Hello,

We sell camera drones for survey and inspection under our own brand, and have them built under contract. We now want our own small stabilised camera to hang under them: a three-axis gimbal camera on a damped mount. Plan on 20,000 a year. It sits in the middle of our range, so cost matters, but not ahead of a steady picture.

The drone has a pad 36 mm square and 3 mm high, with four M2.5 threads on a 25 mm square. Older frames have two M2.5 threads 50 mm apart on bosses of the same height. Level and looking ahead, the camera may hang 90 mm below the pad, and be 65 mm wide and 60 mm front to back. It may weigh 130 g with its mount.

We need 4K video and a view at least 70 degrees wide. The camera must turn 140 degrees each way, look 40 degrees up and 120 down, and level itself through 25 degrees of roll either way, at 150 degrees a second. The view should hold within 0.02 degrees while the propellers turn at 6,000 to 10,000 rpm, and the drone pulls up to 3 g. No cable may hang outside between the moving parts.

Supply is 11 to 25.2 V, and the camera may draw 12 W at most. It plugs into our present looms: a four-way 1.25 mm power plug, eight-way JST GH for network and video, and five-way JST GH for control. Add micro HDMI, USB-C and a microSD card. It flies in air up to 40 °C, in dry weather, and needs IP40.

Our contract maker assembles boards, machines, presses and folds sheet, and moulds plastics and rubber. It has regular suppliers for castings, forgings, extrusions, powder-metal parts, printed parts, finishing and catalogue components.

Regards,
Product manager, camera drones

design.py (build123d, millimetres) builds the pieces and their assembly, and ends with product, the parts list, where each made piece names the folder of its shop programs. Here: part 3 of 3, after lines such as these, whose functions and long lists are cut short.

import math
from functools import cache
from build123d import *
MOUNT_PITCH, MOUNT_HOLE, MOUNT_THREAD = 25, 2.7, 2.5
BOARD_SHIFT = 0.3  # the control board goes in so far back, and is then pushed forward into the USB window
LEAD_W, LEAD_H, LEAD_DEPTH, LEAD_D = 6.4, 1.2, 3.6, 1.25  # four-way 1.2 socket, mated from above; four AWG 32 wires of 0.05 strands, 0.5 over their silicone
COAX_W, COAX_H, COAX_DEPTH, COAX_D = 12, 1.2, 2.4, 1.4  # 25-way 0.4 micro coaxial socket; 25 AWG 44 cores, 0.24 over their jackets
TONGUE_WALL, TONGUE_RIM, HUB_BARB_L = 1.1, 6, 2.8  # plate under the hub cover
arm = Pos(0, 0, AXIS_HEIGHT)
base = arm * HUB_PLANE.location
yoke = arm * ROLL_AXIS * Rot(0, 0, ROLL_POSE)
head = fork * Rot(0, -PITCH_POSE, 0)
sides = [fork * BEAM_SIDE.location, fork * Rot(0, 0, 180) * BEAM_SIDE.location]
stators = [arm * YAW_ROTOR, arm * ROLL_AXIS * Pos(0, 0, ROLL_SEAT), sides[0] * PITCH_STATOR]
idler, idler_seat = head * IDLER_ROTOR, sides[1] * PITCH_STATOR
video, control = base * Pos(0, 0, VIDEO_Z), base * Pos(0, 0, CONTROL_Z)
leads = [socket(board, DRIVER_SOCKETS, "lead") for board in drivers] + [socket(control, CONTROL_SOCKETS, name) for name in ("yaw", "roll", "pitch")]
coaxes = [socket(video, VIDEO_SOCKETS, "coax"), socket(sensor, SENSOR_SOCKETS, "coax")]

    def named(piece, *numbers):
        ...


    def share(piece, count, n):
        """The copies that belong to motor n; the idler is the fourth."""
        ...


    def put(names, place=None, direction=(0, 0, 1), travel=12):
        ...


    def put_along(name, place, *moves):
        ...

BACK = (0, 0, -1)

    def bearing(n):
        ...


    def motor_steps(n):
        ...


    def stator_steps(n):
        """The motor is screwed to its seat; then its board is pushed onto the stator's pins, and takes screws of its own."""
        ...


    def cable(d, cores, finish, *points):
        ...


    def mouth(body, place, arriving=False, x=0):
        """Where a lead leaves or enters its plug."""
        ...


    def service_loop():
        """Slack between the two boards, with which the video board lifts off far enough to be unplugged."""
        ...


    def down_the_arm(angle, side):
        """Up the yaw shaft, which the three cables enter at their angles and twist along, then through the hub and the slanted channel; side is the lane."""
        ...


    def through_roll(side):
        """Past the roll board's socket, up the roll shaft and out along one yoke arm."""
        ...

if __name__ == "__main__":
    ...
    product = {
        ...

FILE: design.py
        # Inlet: 11 to 25.2 V, 1.1 A at most, on the power socket, through a fuse and a series diode; the vehicle switches it, and there is no stop button
        # 10 V, 1.2 A: step-down converter on the control board; feeds the three motor boards by the yaw, roll and pitch leads, which also carry their serial lines
        # 5 V, 0.8 A: step-down converter on the control board; feeds the video board by the stacking connector, and the gimbal controller's 3.3 V regulator
        # 3.3 V, 0.9 V, 1.5 V and 1.8 V: converters on the video board, for the processor's pins, core and memory and for the image sensor's signals
        # Head, 3.3 V, 0.25 A at most: from a resettable fuse on the video board, by four cores of the coaxial bundle and back by three, which lose 0.26 V; the sensor board makes 1.8, 2.8 and 1.2 V in turn
        # Each motor: three terminal pins, 0.39 A, in a socket by the bridge on its motor board; each angle magnet: a three-axis Hall sensor beside it on the same board; no brakes, no fan
        # Each motor board reads its phase currents and a thermistor at the stator's flange: it limits a blocked motor to the rated current, cuts it off after 3 s and tries again after 30 s, and shuts off any motor at 105 C; its chips are of the 125 C grade
        # The controller shares the current among the motors so that the whole draws 12 W at most
        # A thermistor on the video board, on the copper under a corner pad of the base top, throttles the processor from 55 C; at 60 C the controller switches the video board's 5 V off
        "cables": [
            cable(LEAD_D, 4, "black rubber", mouth("frame", leads[3]), ("frame", base, (-15.4, -3.9, 9.1), (-1, 0.1, 0.1)), ("frame", base, (-17.2, -2.4, 10.9), (0, 0.6, 1)), mouth("frame", leads[0], True)),
            cable(LEAD_D, 4, "black rubber", mouth("frame", leads[4]), ("frame", control, (-3, 0.1, -0.7), (1, 0, 0)), *down_the_arm(170, 0), ("arm", arm, (38.5, 0, -24.1), (0.85, 0, -0.55)), mouth("arm", leads[1], True)),
            cable(LEAD_D, 4, "black rubber", mouth("frame", leads[5]), ("frame", control, (0.1, -3, -0.7), (0, 1, 0)), *down_the_arm(290, 1), *through_roll(1), ("yoke", sides[0], (-15.5, 0, 23.9), (0.75, 0, 0.66)), mouth("yoke", leads[2], True)),
            cable(COAX_D, 25, "black rubber", mouth("frame", coaxes[0]), *service_loop(), *down_the_arm(50, -1), *through_roll(-1),
                  ("yoke", sides[1], (-13, 0, 24.4), (1, 0, 0.3)), ("yoke", sides[1], (-3.6, 0, 25.4), (1, 0, 0)), ("yoke", sides[1], (0, 0, 21.8), BACK),
                  ("head", head, (0.3, -15.8, 0.3), (0, 1, 0)), ("head", head, (-2.2, -12.3, -2.2), (-0.7, 0, -0.7)), ("head", head, (-4, -12.5, -8.6), BACK),
                  ("head", head, (-3.4, -10.2, -10.7), (0.2, 1, 0)), mouth("head", coaxes[1], True, 3)),
        ],
        # The cables are threaded before the covers and the roll cap go on: the coaxial bundle first, then the leads, whose contacts are pushed into their plugs afterwards
        "order": [
            *motor_steps(1), *motor_steps(2), *motor_steps(3),
            {"group": "sensor board", "steps": [put("Sensor board-1"), put("Image sensor-1", head), put(["Coax socket-2", "Coax plug-2"], head, BACK)]},
            {"group": "camera", "steps": [put("Lens holder-1"), put("Infrared filter-1", head, BACK), put("@sensor board", head, BACK), put(named("Short screw", 7, 8), head, BACK),
                                          put(["Lens barrel-1", "Front glass-1", "Rear glass-1"], head)]},
            {"group": "idler", "steps": [put("Idler housing-1"), put(bearing(7), idler, BACK)]},
            {"group": "head", "steps": [
                put("Head shell-1"), put("@idler", idler, BACK), *[put_along(screw, head, (0, 8, 0), (0, 0, -30)) for screw in share("Rotor screw", 4, 4)],
                put("@motor 3", stators[2], BACK), *[put_along(screw, head, (0, -8, 0), (0, 0, -30)) for screw in share("Rotor screw", 4, 3)],
                put("@camera", head, BACK, 32), put(named("Shell screw", 5, 6), head, BACK, 20), put("Head back-1", head, BACK),
                put(named("Shell screw", 7, 8, 9, 10), head, BACK)]},
            {"group": "yoke hub", "steps": [put("Yoke hub-1"), put("@motor 2", yoke, BACK), put(share("Rotor screw", 4, 2), yoke)]},
            {"group": "idler arm", "steps": [put("Yoke arm-2"), put("Idler pin-1", idler_seat), put("Pin liner-1", idler_seat, BACK), put(share("Stator screw", 3, 4), idler_seat, BACK)]},
            {"group": "yoke", "steps": [
                put("Yoke arm-1"), put("@head", stators[2]), *stator_steps(3), put("@yoke hub", stators[2], travel=50), put(named("Shell screw", 1, 2), sides[0], travel=15),
                put("@idler arm", sides[1]), put(named("Shell screw", 3, 4), sides[1], travel=15), put("Left yoke cover-1", sides[0], travel=16), put("Right yoke cover-1", sides[1], travel=16),
                put_along("Roll cap-1", yoke, (0, 0, 2), (30, 0, 0))]},
            {"group": "arm", "steps": [put("Yaw arm-1"), put("@motor 1", base, BACK), put(share("Rotor screw", 4, 1), base)]},
            {"group": "control board", "steps": [put("Control board-1"), put(["Power socket-1", "USB socket-1"], base), put(["Lead socket-4", "Lead plug-4"], base, BACK),
                                                 put(["Signal socket-1", "Stack header-1", *named("Board spacer", 1, 2, 3, 4)], base, BACK),
                                                 put(["Lead socket-5", "Lead plug-5"], base, BACK), put(["Lead socket-6", "Lead plug-6"], base, BACK)]},
            {"group": "video board", "steps": [put("Video board-1"), put(["Network socket-1", "HDMI socket-1", "Card socket-1", "Stack socket-1"], base),
                                               put(["Coax socket-1", "Coax plug-1"], base), put("Video processor-1", base, BACK), put("Window foam-1", base)]},
            {"group": "lid", "steps": [put("Base top-1"), put("Processor pad-1", base)]},
            {"group": "airframe side", "steps": [put("Airframe plate-1"), put(named("Safety cord", 1, 2), base, BACK, 18)]},
            put("Base bottom-1"), put(named("Case insert", 1, 2, 3, 4), base, BACK), put("@arm", base, travel=15), *stator_steps(1),
            put("@yoke", arm, travel=45), *stator_steps(2), put("Arm cover-1", arm, BACK, 16), put_along("Hub cover-1", arm, (TONGUE_RIM + 1.1, 0, 0), (0, 0, 40)),
            put_along("@control board", base, (0, -BOARD_SHIFT, 0), (0, 0, -15)), put("@video board", base, BACK), put("@lid", base, BACK),
            put(named("Case screw", 1, 2, 3, 4), base, BACK, 15), put("Carrier plate-1", base, BACK), put(named("Carrier screw", 1, 2, 3, 4), base, BACK),
            put(named("Damper", 1, 2, 3, 4), base, BACK), put("@airframe side", base, BACK), put(named("Cord stop", 1, 2), base),
        ],
        "show": [{"move": {"pitch": -90}, "seconds": 1}, {"move": {"yaw": 90, "pitch": -30}, "seconds": 1.2}, {"move": {"roll": 30}, "seconds": 0.6}, {"move": {"roll": -20}, "seconds": 0.8},
                 {"move": {"yaw": -90, "roll": 0, "pitch": 25}, "seconds": 1.6}, {"move": {"yaw": 0, "pitch": 0}, "seconds": 1}],
        "stands": False,
        "mounted": ["Airframe plate-1"],
        "spec": {"grams": 113, "volts": 25.2, "watts": 12, "ip": 40, "mates": [["Airframe plate-1", f"holes {MOUNT_PITCH}"]]},
    }
